Hand-over note after the hotel visit

The customer runs mid-size hotels and wants an indoor delivery robot that takes meals and parcels to rooms in two closed, powered-door compartments. Night staff can't leave the desk. We expect to build 3,000 a year.

**Size.** At most 520 wide, 620 long and 1,200 mm high. It must turn on the spot in a 700 mm passage. Empty mass is at most 60 kg.

**Load.** 20 kg, 10 in each compartment. A compartment takes two orders, each in a bag 130 x 250 x 220 mm. A guest may reach only their own order. The guest confirms on a screen.

**Driving.** 0.7 m/s, ramps of 5 degrees, and sills and hollows of 10 mm. It stops within 0.3 m on a level dry floor from a button that needs no software. It stands on the ramp without power, yet staff can wheel a dead one away. It runs nine hours on a charge.

**Dock.** The hotels' docks have two contact pads, 36 mm between centres and 24 mm above the floor, which go under the robot's tail.

**Doors.** They stay locked when power fails, and staff can open them with a key. A closing door pushes with at most 20 N at its free edge. Where a door is hinged or guided, no gap may exceed 6 mm at any point of its travel, because of children's fingers.

**Hygiene.** Compartments are disinfected between orders without staff or liquids, with nothing harmful getting out. Half a litre spilt on a ramp stays inside.

**Cost.** €3,600 a robot for parts and assembly. Tooling is at most €900,000, recovered over three years.

**Who builds it.** We cut, fold, weld, machine and assemble in our own shop. Our regular suppliers cover castings, forgings, extrusions, turned parts, springs, powder metal, plastics by every usual route, rubber and foam, plating, painting and circuit boards.

---

**What the brief comes down to**

The parts budget is 48 kg. My sum of the pieces comes nearer 52, so I size the running gear for 72 kg loaded. On 5 degrees that pulls back with 72 x 9.81 x sin 5° = 62 N. Tooling of €900,000 over 9,000 robots is €100 each. That pays for moulds where a shape needs one, but not for every bracket.

**Stacked bays**

Four bags side by side are 520 mm wide before any wall, which is the whole width limit. So the bays stand one above the other, each 390 wide and 300 high. A removable divider splits each bay and ends 15 to 18 mm under the ceiling. A guest could pull a loose one out and reach the other order, so an M4 screw with a lock nut runs across the guides under the ceiling and through a notch in the divider.

One wide door would show a guest both orders and swing on a radius of over 400 mm. Two leaves per bay swing on about 240 mm and open singly. That makes four leaves, each with its own drive and lock.

**Turning in 700 mm**

The drive axle lies under the middle. The corners then swing on a circle of about 609 mm. With the axle 180 mm off centre, the far corner would swing on more than 900 mm.

Four bought castors at the corners hold the body level. Six wheels on a rigid base would leave a drive wheel hanging in a 10 mm hollow, so each drive wheel has its own sprung arm.

The arm pivots 100 mm ahead of the axle, and the spring acts 160 mm behind the pivot. The spring has about 2.5 N/mm and is squeezed by 32 mm, which gives 79 N. At the wheel that is 79 x 1.6 = 126 N, and with wheel and arm the tyre bears about 162 N. The rate there is 2.5 x 1.6² = 6.4 N/mm, so in a 10 mm hollow 98 N remain.

The arm is an A356 gravity die casting, at 6,000 a year. Its crown is 14 mm thick over the milled axle groove. A steel plate and two M5 screws clamp the axle's flats into the groove.

**Drive and brakes**

Each wheel needs 61.6 x 0.0825 / 2 = 2.5 N m on the ramp, or about 3.1 with rolling drag (estimate). A bought 48 V hub motor gives 5 N m rated and 0.8 m/s. It brings its own bearings and needs no reducer, which suits the cost aim better than a geared motor with a separate wheel bearing.

A spring-applied brake of 3.4 N m in each hub holds the ramp without power. Brakes of 6 N m would slow the empty robot at 12 / 0.0825 / 52 = 2.8 m/s² in an emergency stop, but its castors start to lift at about 1.6. So 52 x 1.6 x 0.0825 / 2 = 3.4 N m is the most they may have. Together they give 6.8 / 0.0825 = 82 N. For their sake the controller holds top speed to 0.7 m/s, and to 0.4 down the ramp, where only 82 - 62 = 20 N is left to stop 72 kg. Two cables lead to a pull knob at the back that frees both brakes. The stop button opens a hard-wired loop that stops the driver, applies the brakes and drops the contactor.

**Frame**

The base plate is 4 mm S235 with folded tabs for the bumpers. Rear posts of 20 mm aluminium profile run from it up to 835 mm. Front posts carried down that far would stand in the wheel openings, so they start on the lower deck. Two short columns carry the front of that deck, just behind the lidar's slot.

The middle deck is 3 mm aluminium, stiffened by three 20 mm square tubes. Decks and brackets are laser-cut and folded, and posts and tubes are sawn. None of these needs a mould.

**Doors that are safe to touch**

Each leaf hangs on a folded S355 carrier with two flanged bearings. The hinge lies 11 mm from the seam and the leaf's tail is bevelled, which keeps the slot there small as the leaf turns.

A worm gearmotor of 1 N m and 10 rpm drives a 36-tooth pinion against a sector of 54-tooth pitch. That gives 1.5 N m before losses and 40 degrees a second, so 80 degrees take 2 s. A tolerance ring in the pinion slips at 2 N m. At the free edge, 242 mm from the hinge, that is 2 x 1.5 / 0.242 = 12 N.

A solenoid bolt, shot by its spring, locks each leaf. A key lock at the back draws all four bolts by cable.

**Clean bays**

A UV-C lamp in each bay needs no refills. Its light must stay in, so soft foam and sponge close the leaves' feet, the slits between them and the edges round the sensor pod. At 4 kPa for a quarter's squeeze, the last leaf should need 1.1 of its 1.4 N m (estimate). Stiffer sponge would eat that margin.

A moulded tray 28 mm deep covers each floor and lifts out for washing once the divider is unscrewed. The rib under the divider is as high as the rim, and from wall to wall it would leave each order only half of the tray's room. So it stops 12 mm short of the walls at both ends. Fans draw the bay's air through sealed ducts past the electronics.

**Skin and liners**

The shells are injection moulded in PC-ABS, 3 mm thick, and painted. Thermoformed panels would need bosses and lugs glued on, 3,000 times a year. The black outer mouldings are unpainted ABS, and liners and trays are ASA. Walls and bosses are drafted for the pull. One mould serves both liners, one both trays and one both sills.

**Power and wiring**

The 48 V, 12 Ah pack holds 576 Wh. At 55 W, nine hours take 495 Wh. The pack slides out at the rear, below the boards on the back plate.

Motor leads leave through the hollow axles and loop under the base plate, so the arms can move. Leads to the rear shell have enough slack to let it stand 200 mm off. The dock contacts are phosphor bronze springs on the underside of an insulating cup at the tail.

**Assembly and service**

1. Running gear, columns and rear posts go on the base plate.
2. The lower deck and its liner follow, then the middle deck with door drives and locks already on it.
3. The upper liner, trays, carriers, top deck and back plate come next.
4. Screen, sensor pod and side walls follow, then skirt, lidar, boards and battery.
5. The rear shell, cap, bumpers and leaves close it.

With tray and guard out, a straight driver reaches the door motors from inside the bays.

**Check against the brief**

- Size: met, 459 x 550 x 1,082 mm; the wider stance and foam edge below may take it to 520 x 620.
- Turning in 700 mm: met, 609 mm; with the corners 30 mm further out on each side it is about 650.
- Mass under 60 kg: met on paper, 48 kg budgeted and about 52 summed; to be weighed.
- Load of 20 kg: to be tested. I estimate 93 MPa in the base plate standing, and 0.7 mm of sag at the middle deck's front edge against a gap of 2.
- Bags: met, with about 147 mm of floor each side of the tray's rib, 290 mm of depth and 265 mm of height under the guides.
- Own order only: met. Single leaves and the divider part the orders, and the divider's screw takes tools to undo. A pull of 200 N presses on the guides with 200 / (2 x 1.7 x 4) = 15 MPa, which ASA bears.
- Screen: met, 10.1 inch.
- 0.7 m/s: met, but only just, as the controller holds the motors' 0.8 down to it; down the ramp it allows only 0.4.
- 5 degree ramp: torque met. Grip is to be tested; facing downhill the tyres need a friction of about 0.23.
- 10 mm sills and hollows: to be tested. On a sill the castors need a friction of about 0.32, and the drive wheels, from a standstill against it, √(82.5² - 72.5²) / 72.5 = 0.54; in a hollow a drive wheel keeps 98 N, but the castors must climb out again.
- Stopping in 0.3 m: to be tested. The brakes give their 82 N if friction reaches about 0.32, because braking unloads the tyres. From 0.7 m/s they take 72 x 0.7² / (2 x 82) = 0.215 m, which leaves 0.12 s for their delay.
- Standing without power, wheeling away: brake torque met, 2.5 of 3.4 N m; the knob frees both brakes.
- Nine hours: not shown. A new pack gives 10.5 at 55 W, but electronics, contactor and brakes alone take about 39 W while driving, so a sum over a night's runs must confirm the rest. The pack must keep 86% of its charge, and be changed once it falls below.
- Dock: to be tested. The contacts hang at about 22 mm, so the pads lift them 2 mm, but the rear bumper clears the pads by only 2 mm. If the tolerances of docks and castors add up to more, its lower edge needs a notch there.
- Locked without power, key: met. The unlocked leaf is pulled open against its slip ring.
- 20 N at the edge: met, 12 N, and 2 x 1.5 / 0.224 = 13 N near the top of an upper leaf. That allows rings that slip at up to 2.9 N m, to be checked on delivery.
- 6 mm gap: missed. It stays near 5 mm up to 850 mm height, then opens to 8 and, in the leaf's top 15 mm, to about 16. Only the current limit and slip ring act there, and 20 mm from the hinge the ring passes 2 x 1.5 / 0.02 = 150 N. A folded rubber strip must bridge that slot, within the leaf's spare 0.3 N m.
- Disinfection and light leaks: to be tested.
- Spill: met by estimate. A tray holds about 0.7 litre on a ramp. An unbroken rib would leave each order 0.7 / 2 = 0.35 of that, but the gaps at its ends let half a litre spread over both halves, though that can wet the neighbour's bag.
- Cost and tooling: not costed. Hub motors, shared moulds and folded brackets serve them, but quotes for the parts and some 25 moulds must be summed against €3,600 and €900,000 before release.

Soft, independent arms bring some weak spots that can't stay. A push of 50 N sideways at the head rocks the empty robot about 3 degrees. A leaning guest pushes harder, so wheels, castors and the bumpers round them must move out by the (520 - 459) / 2 = 30 mm a side that the brief leaves, and a tipping test must show whether that is enough. The empty robot's castors start to lift at about 1.6 m/s² fore and aft, so the controller limits its ramps, and an emergency stop comes right up to that. A quarter less brake torque would leave nothing to stop with down the ramp, and any more lifts the castors, so the brakes must be tested for both. If their maker can't keep the torque between these two, the castors must also move further apart lengthways. The front contact strip has 2 mm of travel, so the sensors must already have slowed the robot to 0.05 m/s. In case they miss a child, a deep foam contact edge must replace it, as deep as the 700 mm turn allows. The length limit leaves it 620 - 550 = 70 mm at most, while a stop from 0.7 m/s takes over 200, so a collision test must show that the foam softens the blow enough for a child.

The wider stance, the deep foam edge and the folded strip at the hinges aren't in the model that follows yet, and I hold back its release until all three are.

design.py (build123d, millimetres) builds the pieces and their assembly, and ends with product, the parts list, where each made piece names the folder of its shop programs. Its other words: bodies: what moves as one, the first standing still; joins: how the copies of a body hold; joints: a tree, each at 0 in the pose drawn; stops: copies that meet at the end of a range; loops: pins that close a linkage; couples: gears, screws, belts and cables; rolls: how it runs on the floor; springs: their two ends; cables: drawn only; order: each copy with the way it comes from, and how far; show: about six seconds of the product at work; along: threaded on before the wire is fixed; carries: the load of its use; yearly: how many are made in a year; spec: the ratings, loads, sizes and flows of such a product; drives: what moves each axis; tools: tool points with their payload. Part 1 of 5:

FILE: design.py
"""Hotel delivery robot: two hub motors and four casters under two cargo bays with four powered door leaves."""
import math
from functools import cache

from build123d import *


SIDES = (-1, 1)
UP, DOWN, FRONT, REAR = (0, 0, 1), (0, 0, -1), (0, -1, 0), (0, 1, 0)
CLEAR = {3: 3.4, 4: 4.5, 5: 5.5, 6: 6.6}  # clearance holes, ISO 273 medium
PRESS_PIN, PRESS_BEARING, PRESS_BUSH, PRESS_RING = 0.005, 0.01, 0.03, 0.09  # interference; bearings and bushes also stop on their flanges
PILOT = {2.9: 2.3, 4.2: 3.3}  # holes for thread-forming screws

# ---- Skin
WALL, DRAFT, SEAM, DOOR_GAP = 3, 1, 0.8, 3
# A row: front y, z; rear y, z; half width ahead of and behind the flank; y where the flank starts and ends; fullness front, rear
BODY_ROWS = [
    (-270, 20, 264, 20, 221, 220, -20, 60, 0.84, 0.88),
    (-272, 100, 270, 100, 225, 224, -20, 60, 0.84, 0.88),
    (-273, 255, 273, 255, 228, 226, -20, 60, 0.85, 0.88),
    (-271, 420, 272, 420, 229.5, 228, -20, 60, 0.85, 0.88),
    (-266, 590, 265, 590, 229.5, 228, -20, 60, 0.85, 0.89),
    (-258, 750, 252, 750, 229, 227, -35, 60, 0.83, 0.89),
    (-249, 834, 242, 842, 227, 224, -38, 60, 0.81, 0.89),
    (-246.5, 850, 231, 860, 226, 217, -41, 45, 0.80, 0.90),  # shoulder
    (-243.5, 866, 210, 876, 224, 208, -46, 25, 0.79, 0.91),
    (-239, 886, 198, 898, 221, 205, -54, 10, 0.78, 0.91),  # neck
    (-228, 922, 176, 965, 213, 198, -72, -20, 0.76, 0.90),
    (-217, 945, 154, 1028, 205, 192, -70, -20, 0.76, 0.89),  # light strip
    (-211, 953, 149, 1051, 200, 192, -68, -20, 0.76, 0.89),
    (-203, 962, 126, 1069, 195, 188, -68, -30, 0.77, 0.87),  # crown
    (-192, 970, 72, 1080, 188, 183, -72, -45, 0.79, 0.85),
    (-180, 974, 17, 1079, 180, 179, -88, -68, 0.82, 0.83),
]
SKIRT_ROWS = [(-274, 100, 270, 100, 226.5, 226.5, -20, 60, 0.84, 0.88), (-272, 260, 268, 260, 224.5, 224.5, -20, 60, 0.84, 0.88)]
BUMPER_PLAN = (274, 227, 0.87)  # half depth, half width, fullness
BUMPER_Z, BUMPER_EDGE = (20, 118), 18
CORNER_PLAN, CORNER_Z, CORNER_EDGE = (270, 223, 0.96), {-1: (70, 108), 1: (46, 95)}, 14  # raised pads round the front and the rear corners
SILL_Z, SKIRT_LOW, REAR_LOW = (28, 80), 108, 92
SILL_END = 140  # parts the black ring into two bumpers and two sills
SLOT_Z, SLOT_END = (228, 255), 60  # the lidar's slot
BAND_Z, BAND_HIGH, BAND_GAP = 589, 20, 2
DOOR_BACK, DOOR_TOP = -126, 941
TAIL_BEVEL = (2.5, 1.3)  # along and into the skin: lets a leaf's tail turn in past the side wall
# Seams as seen from the side, (y, z) and a radius
DOOR_EDGE = [(DOOR_BACK, 740, 1000), (-127.5, 840, 90), (-133, 885, 90), (-155, DOOR_TOP)]
CAP_SEAM = [(-150, DOOR_TOP + DOOR_GAP), (-143, 968), (-110, 993), (-30, 1030), (30, 1044), (125, 1047), (200, 1076)]
WALL_EDGE = [*[(y + DOOR_GAP, z, r) for y, z, r in DOOR_EDGE[:2]], (-128, 892, 90), CAP_SEAM[0]]  # its knee gives way to the open leaf
STRIP_SEAM = [(200, 1076), (125, 1047), (-5, 997), (32, 987), (200, 1050)]
REAR_SEAM = [(212, REAR_LOW), (212, 500), (190, 842), (152, 898), (108, 1015), (108, 1046.4)]  # parts the back from the sides
REAR_TOP = (300, 1087)
SKIRT_SEAM = [(-80, SKIRT_LOW), (6, 122), (SLOT_END, 166)]
FRONT_STEP_Y, REAR_STEP = -172, [(190, SILL_Z[1]), (205, REAR_LOW)]  # where the bumpers rise above the sills
FRONT_BUMPER_RIM = [(-300, SILL_Z[0] - 2), (-SILL_END, SILL_Z[0]), (-SILL_END, SILL_Z[1] - 1), (FRONT_STEP_Y, SKIRT_LOW - 1)]
REAR_BUMPER_RIM = [(300, SILL_Z[0] - 2), (SILL_END, SILL_Z[0]), (SILL_END, SILL_Z[1] - 1), *REAR_STEP]
SCOOP_AT, SCOOP_TURN, SCOOP_SLOPE, SCOOP_WIDE, SKIRT_EDGE = (97, -265, 188), 15, 42, 84, 5
RANGER_WINDOW, RANGER_ON_SCOOP = (32, 11), (-24, 24)
SONAR_X, SONAR_Z, SONAR_D = (97, 123), 158, 16.2
PANEL_TILT = math.degrees(math.atan2(BODY_ROWS[-1][3] - BODY_ROWS[-1][1], BODY_ROWS[-1][2] - BODY_ROWS[-1][0]))
PANEL_HALF, PANEL_THICK = (174, 106), 2
SCREEN_GLASS, SCREEN_BODY = (217, 136), (235, 152, 14)  # 10.1 inch
POD_Z, POD_BACK, POD_HALF = 941, -198, (85, 24, 29)  # half width, height above and below
POD_ROWS = [(0, 1.0), (17, 0.985), (34, 0.955), (48, 0.89), (58, 0.77), (64, 0.56)]  # distance from the back, share of the height
POD_FACE_AT, POD_WINDOW, CAMERA_DIP = (0, -252, 929), (120, 28), 35
TOP_WINDOW_AT, TOP_WINDOW_D, TOP_WINDOW_LEAN = (0, 85, 1077.5), 40, 7
STOP_Z, STOP_FLOOR, STOP_WELL, STOP_HOLE = 1003, 151, 48, 22.3  # hole to IEC 60947-5-1; the mushroom stands 11 proud of the skin
GRILLE_Z, GRILLE_PITCH, GRILLE_HOLE = 955, 8, 2.5
GRILLE_X, GRILLE_D, GRILLE_BAND = 108, 64, 40  # two round fields, joined by a band
VENTS, VENT_D, VENT_PITCH = [(130, 502), (130, 762)], 36, 5.5
VENT_HOLE, BEAD_Z = 32, 3.1
HATCH_Z, HATCH_SIZE, HATCH_CORNER, HATCH_FLOOR, HATCH_SEAT = 355, 92, 30, 252, 270
HATCH_MAGNET_Z, HATCH_POCKET, HATCH_RIM = 36, (74, 52), 4
SWITCH_AT, RELEASE_AT, KEY_AT, CHARGE_AT = (-25, 0), (-2, 12), (-2, -14), (23, 0)  # across and down
SWITCH_HOLE, RELEASE_HOLE, CHARGE_HOLE = (13, 19.2), 12.2, 16.2  # for a rocker switch, two M12 bushes and a GX16 socket
RELEASE_DEEP, RELEASE_PULL = 26, 6  # the brake knob and the bays' key lock reach so far behind the wall; the knob's stroke
SHELL_SCREW_Z, SHELL_PILLAR = (324, 552), 55
STUD_AT, STUD_NECK, STUD_COLLAR, STUD_HOLE = (72, 1012), 5, 1.5, 10  # ball studs that hold the back's head beside the stop button
KICK_LUG = (193, -141)  # holds the tip of a side wall's foot under the base plate
FLANK_SLOT_AT, FLANK_SLOT = (186, 370), (14, 3)  # in the left wall

# ---- Running gear
WHEEL_D, WHEEL_WIDE, TRACK = 165, 46, 370
AXLE_Z, AXLE_D, AXLE_FLATS, AXLE_PLAY = WHEEL_D / 2, 16, 12, 0.1
BRAKE_LEVER, BRAKE_STOP = 32, 29  # the hand release's cable lies so far under the axle, and its sheath ends so far inboard of the wheel's middle
ARM_X, ARM_WIDE, ARM_LONG, ARM_BUMP, ARM_DROOP = 140, 29.6, 100, 6, 10  # a wheel drops 17; the foot of a 7 degree ramp takes 11
ARM_TAIL, CLAMP_PITCH, CLAMP_THICK, CLAMP_NIP = (60, -10), 27, 8, 0.3  # the tail's pin from the axle
# The arm's crown bridges the axle 14 thick: 6 kN in each M5 clamp screw (6 N m) bends it with 52 MPa
ARM_CROWN, CROWN_WINDOW, GROOVE_CORNER, CLAMP_THREAD = 20, 30, 1.5, 15
PIN_D, BUSH = 8, (12, 10, 16, 2)  # bush: outside, seated length, flange, flange thickness
DAMPER_LONG, DAMPER_EYE, SPRING_SEAT, SPACER = 120, 11.6, 20, (10.5, 9)
# 2.5 N/mm and 79 N as fitted: each tyre bears 162 N, so that a friction of 0.23 holds the loaded robot on its rated 5 degrees
SPRING_D, SPRING_WIRE, SPRING_COILS, SPRING_FREE = 27, 2.5, 11, 112
CLAMP_SIZE = (26, CLAMP_PITCH + 20)
# The four casters hold the body level; each drive wheel follows the floor on its own sprung arm
CASTER_AT, CASTER_D, CASTER_TRAIL, CASTER_HOLES = (134, 186), 75, 20, 46  # as far out as they can swivel inside the bumpers
PIVOT_PIN, DAMPER_PIN, DAMPER_TUBE = 40, 30, 77
BUMP_PAD_Y = ARM_TAIL[0] + 2  # between the tower's screws; the arm's tail lands on it before the damper's stroke ends
PIVOT_PITCH, TOWER_PITCH, ARM_WEB = (15, 40), 20, 12
TOWER_X, TOWER_FOOT = ARM_X - ARM_WIDE / 2, 16
DAMPER_X, DAMPER_Z = TOWER_X - DAMPER_PIN / 2, AXLE_Z + ARM_TAIL[1]
ARM_SEAT = CLAMP_NIP - AXLE_FLATS / 2  # the face toward the clamp, from the axle
ARM_OUTLINE = [(-ARM_LONG - 11, -11, 10), (-78, -11, 20), (-45, ARM_SEAT, 20), (30, ARM_SEAT, 8), (52, ARM_TAIL[1] - 9, 8),
               (ARM_TAIL[0] + 9, ARM_TAIL[1] - 9, 8), (ARM_TAIL[0] + 9, -2, 8), (30, 7, 10), (17, ARM_CROWN, 10),
               (-17, ARM_CROWN, 10), (-28, 11, 10), (-ARM_LONG - 11, 11, 10)]
ARM_POCKETS = [(-71, 0.5, 32, 12), (-38, 2.6, 26, 10), (30, 0.2, 14, 4.5), (46, -6.5, 8, 9)]  # middle, length, height

# ---- Frame
BASE_Z, BASE_THICK, BASE_HALF = 105, 4, (201, 246)
BASE_TOP = BASE_Z + BASE_THICK
TAB_Z, TAB_WIDE, END_TAB_X, SIDE_TAB_Y = 58, 36, 87, 110
DECK_THICK, BACK_THICK, SHEET = 3, 3, 2
LOWER_DECK_Z, MIDDLE_DECK_Z, TOP_DECK_Z = 247, BAND_Z - DECK_THICK / 2, 930
FLANGE_HIGH, FLANGE_HOLE, SETBACK = 26, 17, 7  # a deck's edge stays this far behind its flanges
POST, POST_TOP, POST_THREAD = 20, 835, 18
COLUMN_AT, FRONT_POST_AT, REAR_POST_AT = (80, -66), (209.5, -85), (183, 150)
BACK_Y, JAMB_Y = REAR_POST_AT[1] + POST / 2, FRONT_POST_AT[1] - POST / 2
BACK_SCREW_Z, WALL_LUG_Z = (290, 720), (160, 440, 790)
RAIL_THICK, RAIL_WIDE, LEG_X, LEG_SCREW_X = 4, 18, 199, 176
RAIL_TOP, RAIL_HOOK = POST_TOP + RAIL_THICK, (19, 24.5, 35, 38.5)  # round the leaf's tail: inner x, y and outer x, y from the hinge
LOWER_DECK_HALF, LOWER_FLANGE_END, MIDDLE_DECK_STEP, BACK_LOW = 216, 110, -106, 270
TOP_DECK_PLAN = [(120, -195, 40), (162, -174, 40), (186, -146, 20), (186, 40, 100), (168, 108, 60), (112, BACK_Y - SETBACK, 20)]  # x, y, radius
TOP_FLANGE_HALF = 95
LOWER_DECK_WINDOW, TOP_DECK_WINDOW = (260, 96, 64), (170, 170, -15)  # width, length, y
# Square tubes stiffen the middle deck: one lies across its top, and two run forward under its overhang
BEAM, BEAM_WALL, CROSS_BEAM, CROSS_BEAM_Y, NOSE_BEAM, NOSE_BEAM_AT = 20, 2, 380, -38, 310, (52, -35)
CROSS_BEAM_HOLES, NOSE_BEAM_HOLES = (-180, -72, -32, 32, 72, 180), (-145, -85, -23, 17, 85, 145)

# ---- Bays
BAY_WIDE, BAY_HIGH, BAY_BACK, BAY_CORNER, BAY_DRAFT = 390, 300, 135, 32, 0.6
BAY_Z, BAY_MOUTH = (407, 772.5), JAMB_Y - WALL
BAY_EAR_Z, BAY_BOSSES, BAY_RESTS, BUFFER = (-100, 35), [(140, -90), (55, 45)], [(80, -3), (76, -193)], (15, 25, 10)
WALL_SCREW = (-60, 100)  # y, and height from the bay's middle
FAN_AT, FAN_SIZE, FAN_HOLES = (VENTS[0][0], 20), (60, 20), 50
DUCT_WALL, DUCT_DEEP, DUCT_D, DUCT_SEAL, DUCT_SEAL_FITTED = 1.6, 16, 42, (42, 34, 4), 3  # the seal: outside, bore, thickness
LAMP_Z, LAMP_HOLES, LAMP_LEAD_X = 95, 200, 25
DIVIDER_THICK, DIVIDER_TOP, GUIDE_FRONT, GUIDE_DEEP = 4, 133, 35, 23  # a divider's top passes under the sensor pod's seal
DIVIDER_SCREW = (60, 130, 4.76)  # y, height from the bay's middle, and how far out the guides' outer faces lie there
DIVIDER_FRONTS = ([(-260, 0), (-256, DIVIDER_TOP, 8)], [(-254, 0), (-241, 50, 300), (-222, DIVIDER_TOP, 8)])
# Floor and ceiling are cut back to tongues, so that the door drives are reached from inside the bays
BAY_TONGUES, TONGUE_X, BAY_NOTCH = (-238, -194), 90, [(92, -52, 6), (140, -52, 6), (186, BAY_MOUTH)]
# The tray is a tub from wall to wall: its floor lies between the door carriers, and its sides flare out over their feet
TRAY_PLAN = [(88, -241, 20), (152, -177, 20), (152, -110, 6), (158, -104, 6), (158, 104, 20)]
TRAY_RIM = [(114, -242, 20), (186, -170, 20), (186, -110, 6), (190, -104, 6), (188, 131, 25)]
TRAY_WALL, TRAY_FLARE, TRAY_HIGH, TRAY_DRAFT = 2.5, (12, 21), 28, 2
TRAY_RIB = (1.5, -225, 88)  # its thickness and its ends, which leave gaps so that a spill spreads over both halves
TRAY_LUG, TRAY_SEAL = (6, 5), (6, 4, 7)  # the lugs' width and height; the seal's thickness at top and foot, and its height
CAP_KEY_HOLE = 12  # lets a driver through the ceiling to the head cap's rear screws

# ---- Door drives
# The hinge lies so near the seam that the slot between leaf and side wall is about 5 at most through the whole swing, up to the shoulder
HINGE_AT, DOOR_SWING = (204, DOOR_BACK - 11), 80
MODULE, SECTOR_TEETH, PINION_TEETH, GEAR_WIDE = 1, 54, 36, 5
GEAR_CENTRES = MODULE * (SECTOR_TEETH + PINION_TEETH) / 2
DRIVE_BEARING = (190, 136)  # from the right hinge to the pinion of the lower and the upper leaf
BEARING, BEARING_FLANGE = (8, 16, 5), (18, 1.1)  # F688
HINGE_COLLAR, HINGE_BORE, END_PLAY = (10.5, 10.5), 5.1, 1  # a hinge pin's collar: diameter, height
HINGE_PIN = HINGE_COLLAR[1] + BEARING[2] + END_PLAY
CARRIER_THICK, CARRIER_BEND, CARRIER_WEB, CARRIER_REACH, CARRIER_OUT = 4, 7.5, 32, 65, 25.5  # the web's width, and its place from the hinge
CARRIER_LIFT = DECK_THICK / 2 + HINGE_COLLAR[1] + BEARING_FLANGE[1]
CARRIER_Z = ((LOWER_DECK_Z + DECK_THICK / 2 + CARRIER_LIFT, BAND_Z - CARRIER_LIFT - END_PLAY),
             (BAND_Z + CARRIER_LIFT, POST_TOP - HINGE_COLLAR[1] - BEARING_FLANGE[1] - END_PLAY))
LEAF_ROWS = ((-125, 0, 125), (-52, 0, 72))  # a leaf's screws, from its carrier's middle; the lowest lie above the tray's rim
LEAF_SPREAD, LEAF_PILOT = 18, (5.7, 2)  # pilots on a leaf's bosses set its gaps: diameter, height
DOOR_STOP, DOOR_STOP_R, FINGER = (10, 15), 26.5, (27.5, 12)  # a post inboard of the hinge, and the finger that meets it when the leaf is open
FINGER_SPARE = 2  # a second finger only catches a carrier without its leaf, so many degrees past shut
DOOR_STOP_AT = (HINGE_AT[0] - DOOR_STOP_R, HINGE_AT[1])
SECTOR_SCREWS, MAGNET_R, MAGNET, MAGNET_SEAT = (16, 26), 19, (5, 2), 5.1  # the screws' radius and angle
MOTOR_HOLES, MOTOR_SHAFT, MOTOR_FLAT = [(x, y) for x in (-9, 24) for y in (-9, 9)], 6, 5.5
HALL_TAB, HALL_FOOT, HALL_LEAD = 9, 2, 8  # a switch trips so many degrees before the magnet is over it
PINION_LIFT, SECTOR_HIGH, SHROUD = 7.5, 6.5, (29.3, 36, 1.3)  # a shroud on the sector lies over the mesh: radius, half angle, thickness
GUARD_PLAN = [(94, -197), (140, -197), (197, -140), (197, -127), (184, -116), (190, -110.5), (197, -109), (197, -99), (185, -99), (139, -54),
              (96, -54), (94, -60)]
GUARD_SKIRT, GUARD_HIGH, GUARD_WALL, GUARD_SCREWS = 178, 30, 1.8, {1: [(106, -183), (106, -109)], -1: [(126, -183), (122, -115)]}
# A solenoid bolt on the middle deck stands in front of a hook near each leaf's free edge
LOCK_AT, LOCK, LOCK_HOLES, BOLT, BOLT_Z, BOLT_THROW = (17, -211), (28, 18, 26), (18, 26), (8, 9), 20, 8
LOCK_CABLE = (-9, 11)  # where the cable of its hand release enters
SHELF_Z, SHELF_THICK, SHELF_BACK, SHELF_DRAFT = 19.4, 1.8, -246, 0.8  # heights count from the deck
KEEPER_SCREWS = [(34, -251), (54, -251)]
SHELF_GRIP = 2  # its thickness under the screws' heads
# The keeper's toe stops the shut leaf on the lock's own case, so its hook clears the bolt with nothing to set
KEEPER_THICK, HOOK_PLAY = 3, 1.2
KEEPER_TOE, KEEPER_HOOK = LOCK_AT[1] - LOCK[1] / 2 - 0.1, LOCK_AT[1] + BOLT[0] / 2 + HOOK_PLAY
KEEPER_PLAN = [(29, -256, 2), (59, -256, 2), (59, -240, 10), (53, -225, 10), (53, -197, 5), (32.5, -197, 2), (32.5, KEEPER_HOOK, 0.5),
               (41, KEEPER_HOOK, 1.5), (41, KEEPER_TOE, 1.5), (22, KEEPER_TOE, 2), (22, -229, 4), (29, -245, 4)]
SEAM_SEAL = (4, 9, 1.5)  # the bulb's width, which the other leaf squeezes by a quarter; the foot's width and thickness
TAIL_SEAL, TAIL_SEAL_TOP = (6, 4, 1.5), 910  # its foot, its overlap and its thickness; higher up the seam lies ahead of the hinge
POD_SEAL, POD_SEAL_FACE = (5, 6), [(-231.5, 904), (-211.5, DOOR_TOP)]  # height and width; its face toward the leaves, (y, z)
CLUTCH_RING, CLUTCH_COLLAR = (10, 12), (16, 6)  # bore and outside; diameter and height
SEAL_LONG, SEAL_HIGH, FOOT_SEAL_END = 260, 8, HINGE_AT[1] - 6
LIGHT_STOP, LIGHT_STOP_AT = (40, 8, 15), (92, -244)
BAND_LIP = [(0, -229), (100, -219), (150, -205), (250, -205), (250, 300)]
BAND_SCREWS = [(-105, -228), (0, -238), (105, -228)]

# ---- Electrics and head frame
BATTERY, BATTERY_Y, BATTERY_PLAY, BATTERY_PLUG_Z = (164, 150, 100), 55, 1, 64
PAD, PAD_FITTED, GATE = (120, 22, 6), 4.2, (130, 32, 26)  # the gate's width, height and foot
COVER_THICK, COVER_HIGH, COVER_WINDOW = 1.5, BATTERY[2] + PAD_FITTED, (100, 50)
GATE_Y = BATTERY_Y + BATTERY[1] / 2 + PAD_FITTED
DRIVER, DRIVER_AT, DRIVER_HOLES = (124, 97, 31), (58, 325), (140, 60)
COMPUTER, COMPUTER_Z, COMPUTER_HOLES = (140, 90, 40), 525, (156, 70)
HUB, HUB_Y, HUB_HOLES = (100, 36, 24), -92, 114
CONTACTOR, CONTACTOR_AT, CONTACTOR_HOLES, CONTACTOR_POLES = (40, 28, 34), (-52, 412), 50, 20
SOCKET_Z, SOCKET_OUT = 11, 4
SMA = (6.35, 7, 0.706)  # SMA jack, 1/4-36: diameter, length, pitch
DRIVER_SOCKETS = {"power": (-52, 1), "left": (-24, 1), "hub": (0, 1), "right": (24, 1), "bus": (-28, -1), "run": (-52, -1)}
COMPUTER_SOCKETS = {"power": (-20, 1), "supply": (-44, 1), "driver": (30, 1), "lidar": (46, 1), "doors": (0, -1), "screen": (-56, -1),
                    "left camera": (28, -1), "right camera": (42, -1), "ceiling camera": (56, -1)}
ANTENNAS, ANTENNA_Z = [(-1, -25), (-1, -6), (1, -15)], 22  # side of the computer, and place along it
HUB_SOCKETS = {**{k: (14 * k, -1) for k in range(-3, 4) if k}, "bus": (0, 1)}
LIDAR_Y, LIDAR_Z, LIDAR_D, LIDAR_HOLES, LIDAR_WINDOW = -190, 165, 54, 40, (62, 76)
SKIRT_PILLARS, SKIRT_PILLAR = [(185, -115), (85, -150)], 100
BOARD_THICK, BOARD_PILLAR = 1.6, 8
POWER_BOARD, POWER_BOARD_AT = (150, 120), (-95, 332)
DOOR_BOARD, DOOR_BOARD_Z = (150, 110), 715
LIGHT_BOARD, LIGHT_BOARD_Z = (180, 16), 1032
CONTACT_Y, CONTACT_X, CONTACT_THICK, BLOCK, BLOCK_PITCH, BLOCK_FLANGE = 205, 18, 0.5, (64, 44, 69), (80, 28), 4
CONTACT_PATH = [(55, -8), (45, -14), (10, 0), (-18, 0)]
GROMMET = (18, 14)  # hole, bore
MOTOR_GROMMET, DOCK_GROMMET, EDGE_GROMMET = (45, -56), (-116, 106), (50, -215)
BACK_GROMMETS = [(-100, 575), (100, 575), (-110, 622), (110, 622), (0, 440), (0, 805)]
TRUNK_X = -168
CABLE_CLIPS = [*[(TRUNK_X, z) for z in (520, 610, 715)], *[(x, z) for x in (-82, 81) for z in (650, 782)]]
BRIDGE_Y, BRIDGE_TOP, BRIDGE_THICK, BRIDGE_HALF = (-148, 112), 1046, 2, (145, 110)
SCREEN_HOLES, CAP_HOLES, STRIP_LUG = (200, 100), (270, 100), (80, 100)
SPEAKER_AT, SPEAKER_HOLES = (78, 975), 42
CAMERA_X, CAMERA_HOLES, CAMERA_WAY_Z, CEILING_WAY_Y = 30, 40, 955, 50
BRIDGE_WINDOW = (84, 78, 985)  # width, height, z
POWER_PLUGS = {"battery": (6, -42), "contactor": (-37, -42), "driver": (-62, -42), "dock": (33, -53), "charger": (55, -53), "switch": (-66, 17),
               "stop": (58, 53), "doors": (44, 53), "bus": (-28, 53), "computer": (-14, 53), "coil": (-43, 53), "release": (-58, 53),
               "run": (-67, 5), "left brake": (-67, -4), "right brake": (-67, -13), "edge": (67, 14), "pack": (66, 2)}
DOOR_COLUMNS = (52, -52, 18, -18)  # each leaf's four leads have plugs of their own, which pass the grommets
DOOR_PLUGS = {**{f"{name} {k}": (x + u, y) for k, x in enumerate(DOOR_COLUMNS)
                 for name, (u, y) in {"motor": (-7, -40), "bolt": (7, -40), "shut": (-7, -49), "open": (7, -49)}.items()},
              "power": (66, 14), "bus": (-66, 14), "light": (0, 47), "lamp 0": (18, 47), "lamp 1": (-18, 47),
              **{f"fan {k}": (x, 47) for k, x in enumerate((36, 54, -36, -54))}}
LIGHT_PLUG, HALL_RUN = (45, 0), (120, 70)  # the Hall switches' leads lie on the deck until they have passed the pinion
BOLT_LEAD = [(LOCK_AT[0], LOCK_AT[1] + LOCK[1] / 2, 10), (LOCK_AT[0], -185, 10), (25, -140, BEAM + 4), (70, -90, BEAM + 4)]
BOLT_PULL = [*[(LOCK_AT[0] + LOCK_CABLE[0], y, LOCK_CABLE[1]) for y in (BOLT_LEAD[0][1], -185)], (19, -135, BEAM + 4), (66, -84, BEAM + 4)]

# ---- Fasteners: head diameter, head height, hexagon key
SCREW_HEADS = {"ISO4762": {5: (8.5, 5, 4)}, "ISO7380": {3: (5.7, 1.65, 2), 4: (7.6, 2.2, 2.5), 5: (9.5, 2.75, 3), 6: (10.5, 3.3, 4)},
               "ISO7045": {3: (5.6, 2.4, 0)}, "TAPPING": {2.9: (5.5, 2.4, 0), 4.2: (8, 3.5, 0)}}
PILLAR_FLATS, SHOULDER_THREAD = {3: 5.5, 4: 7}, 11
CLINCH_HOLE, CLINCH_BODY = {3: 4.2, 4: 5.4, 6: 8.7}, {3: (6.3, 1.5), 4: (7.9, 2), 6: (11, 4)}


# ---- Places
def spot(x, y, z, way=UP):
    """A plane at a point; its z is the way from which a screw or piece comes."""
    return Plane((x, y, z), x_dir=(1, 0, 0) if way[0] == 0 else (-way[1], way[0], 0), z_dir=way)


def on(plane, x=0, y=0, z=0, flip=False):
    return Plane(plane.from_local_coords((x, y, z)), plane.x_dir, -plane.z_dir if flip else plane.z_dir)


def polar(r, angle):
    return r * math.cos(math.radians(angle)), r * math.sin(math.radians(angle))


def both(*points):
    return [(side * x, y) for side in SIDES for x, y in points]


def corners(wide, high, x=0, y=0):
    return [(x + i * wide / 2, y + j * high / 2) for i in SIDES for j in SIDES]


def mirrored(half):
    return half + [(-x, *rest) for x, *rest in half[::-1] if x]


def slope(angle):
    return math.tan(math.radians(angle))


def board_holes(size):
    return corners(size[0] - 10, size[1] - 10) if size[1] > 20 else both((size[0] / 2 - 30, 0))


def drive_plane(side, level, turn=0, r=0, lift=DECK_THICK / 2):
    """On the gears' side of the middle deck, r from the hinge; x points to the pinion, or turn degrees on in the way of opening."""
    x, y = polar(1, DRIVE_BEARING[level] + turn)
    return Plane((side * (HINGE_AT[0] + r * x), HINGE_AT[1] + r * y, BAND_Z + SIDES[level] * lift), (side * x, y, 0), (0, 0, SIDES[level]))


def carrier_plane(side, level):
    """On the hinge line at the carrier's middle; z points at the leaf's corner and x from the hinge along the web."""
    return Plane((side * HINGE_AT[0], HINGE_AT[1], sum(CARRIER_Z[level]) / 2), (-side, -1, 0), (side, -1, 0))


def deck_face(level, x=0, y=0, z=0):
    """On the side of the middle deck that faces a bay, with z toward that bay."""
    return spot(x, y, BAND_Z + SIDES[level] * (DECK_THICK / 2 + z), (0, 0, SIDES[level]))


def lock_plane(side, level):
    """Its x points the way that the bolt shoots."""
    return Plane(deck_face(level, side * LOCK_AT[0], LOCK_AT[1]).origin, (side, 0, 0), (0, 0, SIDES[level]))


def handed(hand, level):
    """A face of the middle deck with y rearward; hand -1 turns it over."""
    return Plane(deck_face(level).origin, (hand, 0, 0), (0, 0, hand))


def shelf_face(hand, level, outer):
    """A drafted face of a leaf's shelf, turned as handed gives it; the keeper lies on the outer one, away from the deck."""
    fall = SIDES[outer] * SHELF_DRAFT
    origin = deck_face(level, z=SHELF_Z + outer * SHELF_THICK + SHELF_BACK * slope(fall)).origin
    return Plane(origin, (hand, 0, 0), Vector(0, 0, hand).rotate(Axis.X, -SIDES[level] * fall))


def keeper_seats(side, level):
    away = side * SIDES[level]
    return [on(shelf_face(side, level, True), *at, -away * SHELF_GRIP, flip=away > 0) for at in KEEPER_SCREWS]


def scoop_plane(side):
    return Plane(Pos(side * SCOOP_AT[0], *SCOOP_AT[1:]) * Rot(Z=side * SCOOP_TURN) * Rot(X=SCOOP_SLOPE))


def leaf_screws(rows):
    return [(CARRIER_REACH + end * LEAF_SPREAD / 2, z) for z in rows for end in SIDES]


def leaf_seats(side, level):
    return [on(carrier_plane(side, level), *at, CARRIER_OUT) for at in leaf_screws(-side * z for z in LEAF_ROWS[level])]


PANEL = Plane(Pos(0, (BODY_ROWS[-1][0] + BODY_ROWS[-1][2]) / 2, (BODY_ROWS[-1][1] + BODY_ROWS[-1][3]) / 2) * Rot(X=PANEL_TILT))
SCREEN_SEAT = PANEL.offset(-PANEL_THICK - SCREEN_BODY[2])
TOP_WINDOW = Plane(Pos(TOP_WINDOW_AT) * Rot(X=-TOP_WINDOW_LEAN))
POD_FACE = Plane(Pos(POD_FACE_AT) * Rot(X=90 + CAMERA_DIP))
CAMERA_KNEE = (-222, TOP_DECK_Z + DECK_THICK)
CAMERA_SEAT = on(Plane(Pos(0, *CAMERA_KNEE) * Rot(X=90 + CAMERA_DIP)), y=14)
POD_SEATS = [spot(side * 66, POD_BACK - 32, POD_Z + 5, FRONT) for side in SIDES]
CAP_SEATS = [on(SCREEN_SEAT, *at) for at in corners(*CAP_HOLES)]
SHELL_SEATS = [spot(side * REAR_POST_AT[0], BACK_Y + BACK_THICK + SHELL_PILLAR, z, REAR) for side in SIDES for z in SHELL_SCREW_Z]
SKIRT_SEATS = [spot(*at, BASE_TOP + SKIRT_PILLAR) for at in both(*SKIRT_PILLARS)]
BUMPER_SEATS = {end: [spot(side * END_TAB_X, end * (BASE_HALF[1] + 2 * BASE_THICK + 1), TAB_Z, (0, end, 0)) for side in SIDES] for end in SIDES}
SILL_SEATS = {side: [spot(side * (BASE_HALF[0] + 2 * BASE_THICK + 1), end * SIDE_TAB_Y, TAB_Z, (side, 0, 0)) for end in SIDES] for side in SIDES}
RANGERS = [on(scoop_plane(side), side * RANGER_ON_SCOOP[0], RANGER_ON_SCOOP[1]) for side in SIDES]
JAMB_Z = [z + ear for z in BAY_Z for ear in BAY_EAR_Z]
WALL_SEATS = {side: [spot(side * (BAY_WIDE / 2 + WALL - (WALL_SCREW[0] - BAY_MOUTH) * slope(BAY_DRAFT)), WALL_SCREW[0], z + end * WALL_SCREW[1],
                          (side, 0, 0))
                     for z in BAY_Z for end in SIDES] for side in SIDES}
ANTENNA_JACKS = [spot(side * COMPUTER[0] / 2, y, ANTENNA_Z, (side, 0, 0)) for side, y in ANTENNAS]
WALL_LUGS = [(BACK_Y + BACK_THICK * (z > LOWER_DECK_Z), z) for z in WALL_LUG_Z]
STUD_SEATS = [spot(x, BRIDGE_Y[1] + 1.5 + STUD_COLLAR, z, REAR) for x, z in both(STUD_AT)]

# ---- Seats and screw patterns
HATCH = spot(0, HATCH_FLOOR, HATCH_Z, REAR)
STOP_SEAT = spot(0, STOP_FLOOR, STOP_Z, REAR)
SLOT_BACK = [(32, LIDAR_Y + 52), (232, LIDAR_Y + 252)]  # the wall behind the lidar leaves it 270 degrees
CASTERS = corners(2 * CASTER_AT[0], 2 * CASTER_AT[1])
CASTER_SCREWS = [at for x, y in CASTERS for at in corners(CASTER_HOLES, CASTER_HOLES, x, y)]
PIVOT_SCREWS = [at for side in SIDES for at in corners(*PIVOT_PITCH, side * ARM_X, -ARM_LONG)]
TOWER_SCREWS = both(*[(TOWER_X + TOWER_FOOT, ARM_TAIL[0] + k * TOWER_PITCH) for k in SIDES])
COVER_SCREWS, GATE_SCREWS = corners(BATTERY[0] + 24, 84, 0, ARM_TAIL[0]), both((50, GATE_Y + FLANGE_HOLE))
LIDAR_FEET = corners(40, 90, 0, LIDAR_Y)
BLOCK_SCREWS = corners(*BLOCK_PITCH, 0, CONTACT_Y)
POWER_BOARD_SCREWS = [(POWER_BOARD_AT[0] + x, POWER_BOARD_AT[1] + z) for x, z in board_holes(POWER_BOARD)]
BASE_GROMMETS = [*both(MOTOR_GROMMET, DOCK_GROMMET), EDGE_GROMMET]
DECK_BACK = REAR_POST_AT[1] - POST / 2
DOORS = [(side, level) for level in (0, 1) for side in SIDES]
LEG_SCREWS = corners(2 * LEG_SCREW_X, 18, 0, FRONT_POST_AT[1])
BRIDGE_SCREWS = both((100, BRIDGE_Y[0] - 14), (35, BRIDGE_Y[1] + 12))
CAMERA_FEET, TOP_FLANGE_SCREWS = both((40, -180)), both((70, TOP_DECK_Z + DECK_THICK - FLANGE_HOLE))
BACK = spot(0, BACK_Y + BACK_THICK, 0, FRONT)  # x and z of the back plate, seen from the front
FANS = [(x, bay + z) for bay in BAY_Z for x, z in both(FAN_AT)]
FAN_SCREWS = [(x + k * FAN_HOLES / 2, z + math.copysign(FAN_HOLES / 2, z - BAND_Z)) for x, z in FANS for k in SIDES]
LINER_SCREWS = [(x, bay + z) for bay in BAY_Z for x, z in both(*BAY_BOSSES)]
DOOR_BOARD_SCREWS = [(x, DOOR_BOARD_Z + z) for x, z in board_holes(DOOR_BOARD)]
COMPUTER_SCREWS, DRIVER_SCREWS = corners(*COMPUTER_HOLES, 0, COMPUTER_Z), corners(*DRIVER_HOLES, *DRIVER_AT)
CONTACTOR_SCREWS = [(CONTACTOR_AT[0] + end * CONTACTOR_HOLES / 2, CONTACTOR_AT[1]) for end in SIDES]
LAMP_SCREWS = [at for z in BAY_Z for at in both((LAMP_HOLES / 2, z + LAMP_Z))]
DECK_SCREW_Z = (LOWER_DECK_Z + FLANGE_HOLE, MIDDLE_DECK_Z + FLANGE_HOLE)
# A post's threads: its tapped ends, and (size, z) from the front and from the side
FRONT_POST_THREADS = (SIDES, [(4, z) for z in JAMB_Z], [(5, DECK_SCREW_Z[1])])
REAR_POST_THREADS = (SIDES, [(5, z) for z in DECK_SCREW_Z] + [(4, z) for z in (*BACK_SCREW_Z, *SHELL_SCREW_Z, *WALL_LUG_Z)])
SPEAKER_SCREWS = [(x + k * SPEAKER_HOLES / 2, z + k * SPEAKER_HOLES / 2) for x, z in both(SPEAKER_AT) for k in SIDES]
LIGHT_BOARD_SCREWS = [(x, LIGHT_BOARD_Z) for x, _ in board_holes(LIGHT_BOARD)]
TOP_CAMERA_SCREWS = both((14, TOP_WINDOW_AT[1]))
CAMERA_SCREWS = [(side * CAMERA_X + k * CAMERA_HOLES / 2, 0) for side in SIDES for k in SIDES]
CONTACT_SCREWS = corners(2 * CONTACT_X, 14, 0, -5)
SECTOR_HOLES = [polar(SECTOR_SCREWS[0], end * SECTOR_SCREWS[1]) for end in SIDES]
LOCK_SCREWS = corners(*LOCK_HOLES)[::3]
GUARD_SEATS = [deck_face(level, side * x, y) for side, level in DOORS for x, y in GUARD_SCREWS[side * SIDES[level]]]
CROSS_BEAM_SCREWS = [(x, CROSS_BEAM_Y) for x in CROSS_BEAM_HOLES]
NOSE_BEAM_SCREWS = both(*[(NOSE_BEAM_AT[0], NOSE_BEAM_AT[1] + y) for y in NOSE_BEAM_HOLES])
SET_SCREW = spot(MOTOR_FLAT - MOTOR_SHAFT / 2 + 5, 0, GEAR_WIDE + CLUTCH_COLLAR[1] / 2, (1, 0, 0))  # in the pinion's hub, on the shaft's flat


def cap_screw_ways(z):
    """Where the driver for the head cap's screws passes a height."""
    return [(seat.origin.X, seat.origin.Y + (seat.origin.Z - z) * slope(PANEL_TILT)) for seat in CAP_SEATS]


# ---- Features, used inside a BuildPart
def outline(points, radius=0):
    """A face from corners; a corner's own radius may stand third."""
    face = Face(Wire.make_polygon([p[:2] for p in points]))
    for p in points:
        if r := p[2] if len(p) > 2 else radius:
            face = face.fillet_2d(r, [face.vertices().sort_by_distance((*p[:2], 0))[0]])
    return face if face.normal_at().Z > 0 else -face


def prism(plane, points, low, high, radius=0, mode=Mode.ADD):
    return extrude(plane.offset(low) * outline(points, radius), high - low, dir=plane.z_dir, mode=mode)


def block(plane, wide, high, low, top, radius=0, at=((0, 0),), mode=Mode.ADD):
    with BuildSketch(plane.offset(low)) as plan:
        with Locations(*at):
            if 2 * radius >= min(wide, high):
                SlotOverall(max(wide, high), min(wide, high), rotation=90 * (high > wide))
            elif radius:
                RectangleRounded(wide, high, radius)
            else:
                Rectangle(wide, high)
    return extrude(plan.sketch, top - low, dir=plane.z_dir, mode=mode)


def rounds(plane, d, low, high, at=((0, 0),), mode=Mode.ADD):
    with BuildSketch(plane.offset(low)) as plan:
        with Locations(*at):
            Circle(d / 2)
    return extrude(plan.sketch, high - low, dir=plane.z_dir, mode=mode)


def holes(plane, d, low, high, at=((0, 0),)):
    rounds(plane, d, low, high, at, Mode.SUBTRACT)


def cone(plane, d, low, high, draft=DRAFT):
    """d across at low, and wider by its draft toward high."""
    return Solid.make_cone(d / 2, d / 2 + (high - low) * slope(draft), high - low, plane.offset(low))


def taper(plane, wide, high, radius, low, top, draft=DRAFT):
    """A rounded rectangle at low, wider by its draft toward top."""
    grow = (top - low) * slope(draft)
    ends = [(low, wide / 2, high / 2, radius), (top, wide / 2 + grow, high / 2 + grow, radius and radius + grow)]
    return Solid.make_loft([plane.offset(z) * outline(mirrored([(x, -y), (x, y)]), r).outer_wire() for z, x, y, r in ends], True)


def across(points, gap=0):
    """All that lies behind an outline of the side view, less a gap at its edge."""
    edge = outline(points).outer_wire()
    return Solid.extrude(Plane.YZ.offset(-400) * Face(edge.offset_2d(-gap, Kind.INTERSECTION) if gap else edge), (800, 0, 0))


def boss(seat, screw, within, long=45):
    """A cored boss for a thread-forming screw, from its seat to the wall."""
    add((cone(seat, 2 * screw - 0.8, 0, long, 0.6) - cone(seat, PILOT[screw], 0, long, -0.5)) & within)


def well(seat, screw, within, long=45):
    """A pocket that sinks a screw's head from the outside down to its seat."""
    add(cone(seat, 2 * screw + 5, 0, long) & within)
    add(cone(seat, 2 * screw + 0.6, SHEET, long + 20), mode=Mode.SUBTRACT)
    holes(seat, CLEAR[screw], -1, SHEET + 1)


def fold(plane, path, thick, low, high, radius=None):
    """Sheet to the left of a path, bent at a radius of its thickness unless one is given."""
    points, r = [Vector(*p) for p in path], radius or thick
    ways = [(b - a).normalized() for a, b in zip(points, points[1:])]
    near, far = [], []
    for p, a, b in zip(points, ways[:1] + ways, ways + ways[-1:]):
        turn, q = a.cross(b).Z, p + Vector(UP).cross(a + b) * (thick / (1 + a.dot(b)))
        radii = (r + thick, r) if turn > 0.01 else (r, r + thick) if turn < -0.01 else (0, 0)
        near.append((p.X, p.Y, radii[0]))
        far.append((q.X, q.Y, radii[1]))
    prism(plane, near + far[::-1], low, high)


def flange(x, y, way, wide, high, thick):
    """A flange on a sheet that lies on z = 0: its outer face passes through x, y and looks along way."""
    plane = Plane((x, y, 0), x_dir=way, z_dir=Vector(way).cross(Vector(UP)))
    path = [(-4 * thick, 0), (0, 0), (0, high)] if high > 0 else [(0, high), (0, thick), (-4 * thick, thick)]
    fold(plane, path, thick, -wide / 2, wide / 2)


# ---- The skin, from which the shells are cut
def even(rows, pitch):
    """Rows at even steps, on curves that pass through the given ones and never overshoot them."""
    steps = [max(math.dist(a[:2], b[:2]), math.dist(a[2:4], b[2:4])) for a, b in zip(rows, rows[1:])]
    rates = [[(v - u) / h for u, v in zip(a, b)] for a, b, h in zip(rows, rows[1:], steps)]
    slopes = [rates[0], *([2 * p * q / (p + q) if p * q > 0 else 0 for p, q in zip(a, b)] for a, b in zip(rates, rates[1:])), rates[-1]]
    out, count = [], round(sum(steps) / pitch)
    for i in range(count + 1):
        s, k = i * sum(steps) / count, 0
        while k < len(steps) - 1 and s > steps[k]:
            s, k = s - steps[k], k + 1
        t, h = s / steps[k], steps[k]
        out.append([(1 + 2 * t) * (1 - t) ** 2 * a + t * (1 - t) ** 2 * h * p + t * t * (3 - 2 * t) * b + t * t * (t - 1) * h * q
                    for a, b, p, q in zip(rows[k], rows[k + 1], slopes[k], slopes[k + 1])])
    return out


def poles(yf, zf, yr, zr, wf, wr, y1, y2, kf, kr):
    """The right half of a section as three curves: front corner, flank, rear corner."""
    third = (y2 - y1) / 3
    plan = [(0, yf), (kf * wf, yf), (wf, y1 + kf * (yf - y1)), (wf, y1), (wf, y1 + third),
            (wr, y2 - third), (wr, y2), (wr, y2 + kr * (yr - y2)), (kr * wr, yr), (0, yr)]
    return [Vector(x, y, zf + (zr - zf) * (y - yf) / (yr - yf)) for x, y in plan]


def ring(half):
    full = half + [Vector(-p.X, p.Y, p.Z) for p in half[-2::-1]]
    return Wire([Edge.make_bezier(*full[k:k + 4]) for k in range(0, len(full) - 1, 3)])


def inset(row, by, z=None):
    """A level section, smaller all round."""
    z = row[1] if z is None else z
    return ring(poles(row[0] + by, z, row[2] - by, z, row[4] - by, row[5] - by, *row[6:]))


@cache
def skin(depth=0):
    """The body, or what lies depth under its surface."""
    net, sections = [poles(*row) for row in even(BODY_ROWS, 14)], []
    for i, half in enumerate(net):
        legs = [Vector(1, 0, 0), *(b - a for a, b in zip(half, half[1:])), Vector(-1, 0, 0)]
        square = Vector(1, 0, 0).cross(half[-1] - half[0]).normalized()
        moved = []
        for j, p in enumerate(half):
            rise = net[min(i + 1, len(net) - 1)][j] - net[max(i - 1, 0)][j]
            a, b = (leg.cross(rise).normalized() for leg in legs[j:j + 2])
            shift = (a + b) * (-depth / (1 + a.dot(b)))
            if i in (0, len(net) - 1):  # the end sections stay flat
                shift -= square * (shift.dot(square) + (0.8 * depth if i else 0))
            moved.append(p + shift)
        sections.append(ring(moved))
    return Solid.make_loft(sections)


def row_at(z):
    return min(even(BODY_ROWS, 2), key=lambda row: abs(row[1] - z))


def rounded_slab(plan, heights, edge, depth):
    (deep, wide, full), (low, top) = plan, heights
    with BuildPart() as slab:
        extrude(Face(inset((-deep, 0, deep, 0, wide, wide, -20, 20, full, full), depth, low + depth)), top - low - 2 * depth, dir=UP)
        fillet(slab.edges().filter_by(Plane.XY), edge - depth)
    return slab.part


@cache
def bumper_body(depth=0, end=0):
    """The black ring, with the corner pads of its front or its rear end."""
    body = rounded_slab(BUMPER_PLAN, BUMPER_Z, BUMPER_EDGE, depth)
    return body + rounded_slab(CORNER_PLAN, CORNER_Z[end], CORNER_EDGE, depth) if end else body


@cache
def skirt_body(depth=0):
    with BuildPart() as body:
        add(Solid.make_loft([inset(row, depth) for row in SKIRT_ROWS], True))
        split(bisect_by=Plane.XY.offset(SLOT_Z[0] - depth), keep=Keep.BOTTOM)
        for side in SIDES:
            floor = scoop_plane(side).offset(-depth)
            half = SCOOP_WIDE / 2 + depth * 0.4
            prism(Plane(floor.origin, floor.x_dir, -floor.y_dir), [(-half, 0, 8 + depth), (half, 0, 8 + depth), (half + 34, 42), (-half - 34, 42)],
                  -80, 30, mode=Mode.SUBTRACT)
        walls = [face for face in body.faces() if face.bounding_box().size.Z > SKIRT_PILLAR]
        rim = {edge for face in (*walls, body.faces().sort_by(Axis.Z)[-1]) for edge in face.edges() if edge.bounding_box().min.Z > SONAR_Z}
        fillet(sorted(rim, key=lambda edge: tuple(edge.center())), SKIRT_EDGE - depth)
    return body.part


def pod_section(y, share, depth):
    wide, above, below = POD_HALF
    w, a, b = wide - 45 * (1 - share) - depth, above * share - depth, below * share - depth
    front = [(0, -b), (0.3 * w, -b), (0.45 * w, -b), (0.6 * w, -b), (0.85 * w, -b), (w, -0.45 * b), (w, 2),
             (w, 0.6 * a), (0.9 * w, a), (0.68 * w, a), (0.45 * w, a), (0.3 * w, 0.88 * a), (0, 0.88 * a)]
    return ring([Vector(x, y, POD_Z + z) for x, z in front])


@cache
def pod_body(depth=0):
    sections = [pod_section(POD_BACK - out * (1 - depth / POD_ROWS[-1][0]), share, depth) for out, share in POD_ROWS]
    return Solid.make_loft(sections).split(POD_FACE.offset(-depth), Keep.BOTTOM)


def pod_room(gap):
    return Solid.extrude(Face(pod_section(POD_BACK + 14, 1, -gap)), (0, -95, 0))

@cache
def skin_spot(x, z):
    """The plane that touches the back of the body."""
    at, normal = max(skin().find_intersection_points(Axis((x, 0, z), REAR)), key=lambda hit: hit[0].Y)
    return Plane(at, x_dir=normal.cross(Vector(UP)), z_dir=normal)


def vent_seats():
    return [spot(x, round(skin_spot(x, z).origin.Y) - 7, z, REAR) for x, z in both(*VENTS)]


# ---- Shells
def wall_of(body, region):
    """The wall of a body, as far as it lies in a region."""
    add(body() & region)
    add(body(WALL), mode=Mode.SUBTRACT)


def leaf_region(level):
    edge = BAND_HIGH / 2 + BAND_GAP
    low, rear = (BAND_Z + edge, DOOR_EDGE) if level else (SLOT_Z[1], [(DOOR_BACK, BAND_Z - edge)])
    return across([(-300, low), (DOOR_BACK, low), *rear, (-300, rear[-1][1])])


@cache
def leaf_moulding(level):
    with BuildPart() as door:
        wall_of(skin, leaf_region(level).split(Plane.YZ.offset(DOOR_GAP / 2)))
        outside = door.faces().sort_by(SortBy.AREA)[-1]
        chamfer([edge for edge in outside.edges() if min(v.X for v in edge.vertices()) > BAY_WIDE / 2], *TAIL_BEVEL, reference=outside)
        seats = leaf_seats(1, level)  # pairs of bosses, each pair in a rib
        for seat in seats:
            boss(seat, 4.2, skin(WALL / 2))
        for near, far in zip(seats[::2], seats[1::2]):
            for seat, end, long in ((near, -1, 34), (near, 1, LEAF_SPREAD - 6), (far, 1, 70)):
                add(taper(on(seat, end * (long / 2 + 3)), long, 1.5, 0, 1, 40, 0.5) & skin(WALL / 2))
        for seat in seats[::2]:
            add(cone(seat, LEAF_PILOT[0] - 0.2, -LEAF_PILOT[1], 0, 3) - cone(on(seat, flip=True), CLEAR[4] - 0.2, 0, LEAF_PILOT[1]))
        (near, _), (far, _) = KEEPER_SCREWS  # a shelf for the keeper, its sides along the mould's pull
        shelf = [(near - 26, SHELF_BACK - 26), (far + 34, SHELF_BACK - 26), (far + 4, SHELF_BACK, 4), (near - 6, SHELF_BACK, 4)]
        add(Solid.make_loft([shelf_face(1, level, outer) * outline(shelf).outer_wire() for outer in (False, True)], True) & skin(WALL / 2))
        if level:
            add(pod_room(2), mode=Mode.SUBTRACT)
    return door.part


@cache
def leaf(level):
    with BuildPart() as door:
        add(leaf_moulding(level))
        holes(shelf_face(1, level, True), CLEAR[3], -WALL, WALL, KEEPER_SCREWS)
    return door.part


def make_lower_right_leaf():
    return leaf(0)


def make_lower_left_leaf():
    return mirror(leaf(0), Plane.YZ)


def make_upper_right_leaf():
    return leaf(1)


def make_upper_left_leaf():
    return mirror(leaf(1), Plane.YZ)


def slotted_lug(seat, long, within, rest=POST / 2):
    """A drafted lug that runs along the seat's x into the wall, with an open slot for an M4 screw; it lies on a face that ends at rest."""
    plan = [(-7, 9), (-7, 2.4), (3, 2.2, 2), (3, -2.2, 2), (-7, -2.4), (-7, -9), (long, -12), (long, 12)]
    lean = slope(0.55)
    edge = [(-8, (rest + 8) * lean), (long, (rest - long) * lean), (long, WALL + (long - 3.8) * lean), (-8, WALL - 11.8 * lean)]
    wedge = prism(Plane(seat.origin, seat.x_dir, -seat.y_dir), edge, -15, 15, mode=Mode.PRIVATE)
    add(prism(seat, plan, -2, WALL + 2, mode=Mode.PRIVATE) & wedge & within)


@cache
def make_right_side_wall():
    edge = [REAR_SEAM[0], *REAR_STEP[::-1], (-SILL_END, SILL_Z[1]), (FRONT_STEP_Y + 6, SKIRT_LOW - 6), (FRONT_STEP_Y + 6, SKIRT_LOW),
            *[(*p, 60) for p in SKIRT_SEAM], (SLOT_END, SLOT_Z[1]), (DOOR_BACK + DOOR_GAP, SLOT_Z[1]), *WALL_EDGE,
            *[(*p, 40) for p in CAP_SEAM[1:5]], *REAR_SEAM[:0:-1]]
    with BuildPart() as wall:
        wall_of(skin, across(edge, SEAM).split(Plane.YZ))
        add(across(STRIP_SEAM), mode=Mode.SUBTRACT)
        jamb = spot(FRONT_POST_AT[0] - POST / 2, BAY_MOUTH - 3.8, (SLOT_Z[1] + POST_TOP) / 2, (1, 0, 0))
        add(taper(jamb, 1.5, POST_TOP - SLOT_Z[1] - 8, 0, 0, 30, 0.6) & skin(WALL / 2))
        for seat in WALL_SEATS[1]:
            boss(seat, 4.2, skin(WALL / 2))
        for y, z in WALL_LUGS:
            slotted_lug(spot(REAR_POST_AT[0], y, z, REAR), 50, skin(WALL / 2))
        slotted_lug(spot(*KICK_LUG, BASE_Z, DOWN), 50, skin(WALL / 2), BASE_HALF[0] - KICK_LUG[0])
    return wall.part


def make_left_side_wall():
    with BuildPart() as wall:
        add(make_right_side_wall())
        mirror(about=Plane.YZ, mode=Mode.REPLACE)
        block(Plane.YZ, *FLANK_SLOT, -230, -200, FLANK_SLOT[1] / 2, [FLANK_SLOT_AT], Mode.SUBTRACT)
    return wall.part


def rear_pockets(grow=0):
    """The hollows in the back: the stop button's well, the service pocket with its step, and the vent caps' seats."""
    step = HATCH_SEAT - HATCH_FLOOR - HATCH_RIM
    return [cone(STOP_SEAT, STOP_WELL + 2 * grow, -grow, 60, 3),
            taper(HATCH, HATCH_POCKET[0] + 2 * grow, HATCH_POCKET[1] + 2 * grow, 10 + grow, -grow, 40, 2),
            taper(HATCH, HATCH_SIZE + 1 + 2 * grow, HATCH_SIZE + 1 + 2 * grow, HATCH_CORNER + grow, step - grow, 41, 3),
            *[cone(seat, VENT_D + 0.6 + 2 * grow, -grow, 20, 2) for seat in vent_seats()]]


def grille_holes():
    rise = GRILLE_PITCH * math.sqrt(3) / 2
    field = [((i + j % 2 / 2) * GRILLE_PITCH, (j + 0.5) * rise) for i in range(-20, 20) for j in range(-5, 5)]
    return [(x, z) for x, z in field if math.hypot(abs(x) - GRILLE_X, z) <= GRILLE_D / 2 or (abs(x) < GRILLE_X and abs(z) < GRILLE_BAND / 2)]


def make_rear_shell():
    with BuildPart() as shell:
        wall_of(skin, across([(300, REAR_LOW + SEAM), (REAR_SEAM[0][0], REAR_LOW + SEAM), *REAR_SEAM[1:5], REAR_TOP]))
        for pocket in rear_pockets(WALL):
            add(pocket & skin(WALL / 2))
        for pocket in rear_pockets():
            add(pocket, mode=Mode.SUBTRACT)
        for seat in SHELL_SEATS:
            well(seat, 4, skin(WALL / 2))
        for seat in STUD_SEATS:
            boss(seat, 4.2, skin(WALL / 2), 50)
        for seat in vent_seats():
            holes(seat, VENT_HOLE, -WALL - 1, 1)
        holes(STOP_SEAT, STOP_HOLE, -WALL - 1, 1)
        block(HATCH, *SWITCH_HOLE, -WALL - 1, 1, at=[SWITCH_AT], mode=Mode.SUBTRACT)
        holes(HATCH, RELEASE_HOLE, -WALL - 1, 1, [RELEASE_AT, KEY_AT])
        holes(HATCH, CHARGE_HOLE, -WALL - 1, 1, [CHARGE_AT])
        holes(spot(0, HATCH_SEAT - HATCH_RIM, HATCH_Z, REAR), MAGNET_SEAT, -1.5, 1, [(0, end * HATCH_MAGNET_Z) for end in SIDES])
        holes(spot(0, 150, GRILLE_Z, REAR), GRILLE_HOLE, 0, 50, grille_holes())
    return shell.part


def panel_outline(grow=0):
    wide, high = (half + grow for half in PANEL_HALF)
    return Face(ring(poles(-high, 0, high, 0, wide, wide, -8, 8, 0.82, 0.82)))


def cap_region(gap=0):
    return across([(-400, CAP_SEAM[0][1]), CAP_SEAM[0], *[(*p, 40) for p in CAP_SEAM[1:5]], *CAP_SEAM[5:], (300, 1200), (-400, 1200)], gap)


def cap_room(depth):
    ledge = [PANEL.offset(z) * panel_outline(grow).outer_wire() for z, grow in ((-PANEL_THICK - depth * 0.8, 2.4), (3, 10))]
    return skin(depth) - Solid.make_loft(ledge, True)


def make_head_cap():
    with BuildPart() as cap:
        add(skin() & cap_region())
        add(cap_room(WALL), mode=Mode.SUBTRACT)
        for seat in CAP_SEATS:  # screwed from inside the upper bay
            boss(seat, 4.2, cap_room(WALL / 2), 20)
        loft([PANEL.offset(-PANEL_THICK) * panel_outline(0.4), PANEL.offset(1) * panel_outline(0.7)], mode=Mode.SUBTRACT)
        block(PANEL, SCREEN_BODY[0] + 3, SCREEN_BODY[1] + 8, -8, 0, 3, mode=Mode.SUBTRACT)
        add(pod_room(0.3), mode=Mode.SUBTRACT)
        add(cone(TOP_WINDOW, TOP_WINDOW_D + 0.6, 0, 5, 40), mode=Mode.SUBTRACT)
        holes(Plane(TOP_WINDOW.origin, z_dir=PANEL.z_dir), 20, -15, 10)
    return cap.part


def make_light_strip():
    with BuildPart() as strip:
        wall_of(skin, across(STRIP_SEAM, SEAM / 2))
        for side in SIDES:
            slotted_lug(Plane((side * STRIP_LUG[0], STRIP_LUG[1], BRIDGE_TOP), REAR, UP), 60, skin(WALL / 2),
                        BRIDGE_Y[1] - 2 * BRIDGE_THICK - STRIP_LUG[1])
    return strip.part


def band_body(depth, low, high):
    return Solid.make_loft([inset(row_at(BAND_Z), depth + (z - BAND_Z) * slope(1.5), z) for z in (low, high)], True)


def make_band():
    low, top, deck = BAND_Z - BAND_HIGH / 2, BAND_Z + BAND_HIGH / 2, MIDDLE_DECK_Z + DECK_THICK
    with BuildPart() as band:
        add(band_body(0, low, top))
        add(band_body(2.5, low - 1, top - SHEET), mode=Mode.SUBTRACT)
        lip = outline(mirrored(BAND_LIP))
        add(extrude(Plane.XY.offset(low) * lip, 30, mode=Mode.PRIVATE) & band_body(2.8, low, top + 1), mode=Mode.SUBTRACT)
        split(bisect_by=Plane.XZ.offset(-DOOR_BACK - 1))
        for at in BAND_SCREWS:
            add(cone(spot(*at, deck), 5.8, 0, top - deck - 1))
            add(cone(spot(*at, deck), PILOT[2.9], 0, 7.1, -0.5), mode=Mode.SUBTRACT)
    return band.part


def skirt_region(gap=0):
    return across([(-400, SKIRT_LOW), *[(y - 1, z, 60) for y, z in SKIRT_SEAM], (SLOT_END + 1, 320), (-400, 320)], gap)


def slot_wedge(shift, lean):
    """The room behind the slot's back wall, moved rearward by shift and leaning by lean."""
    ends = [(SLOT_Z[0] + rise, shift + rise * slope(lean)) for rise in (-140, 100)]
    return Solid.make_loft([Wire.make_polygon([(x, y + by, z) for x, y in mirrored([*SLOT_BACK, (332, LIDAR_Y + 352)])]) for z, by in ends], True)
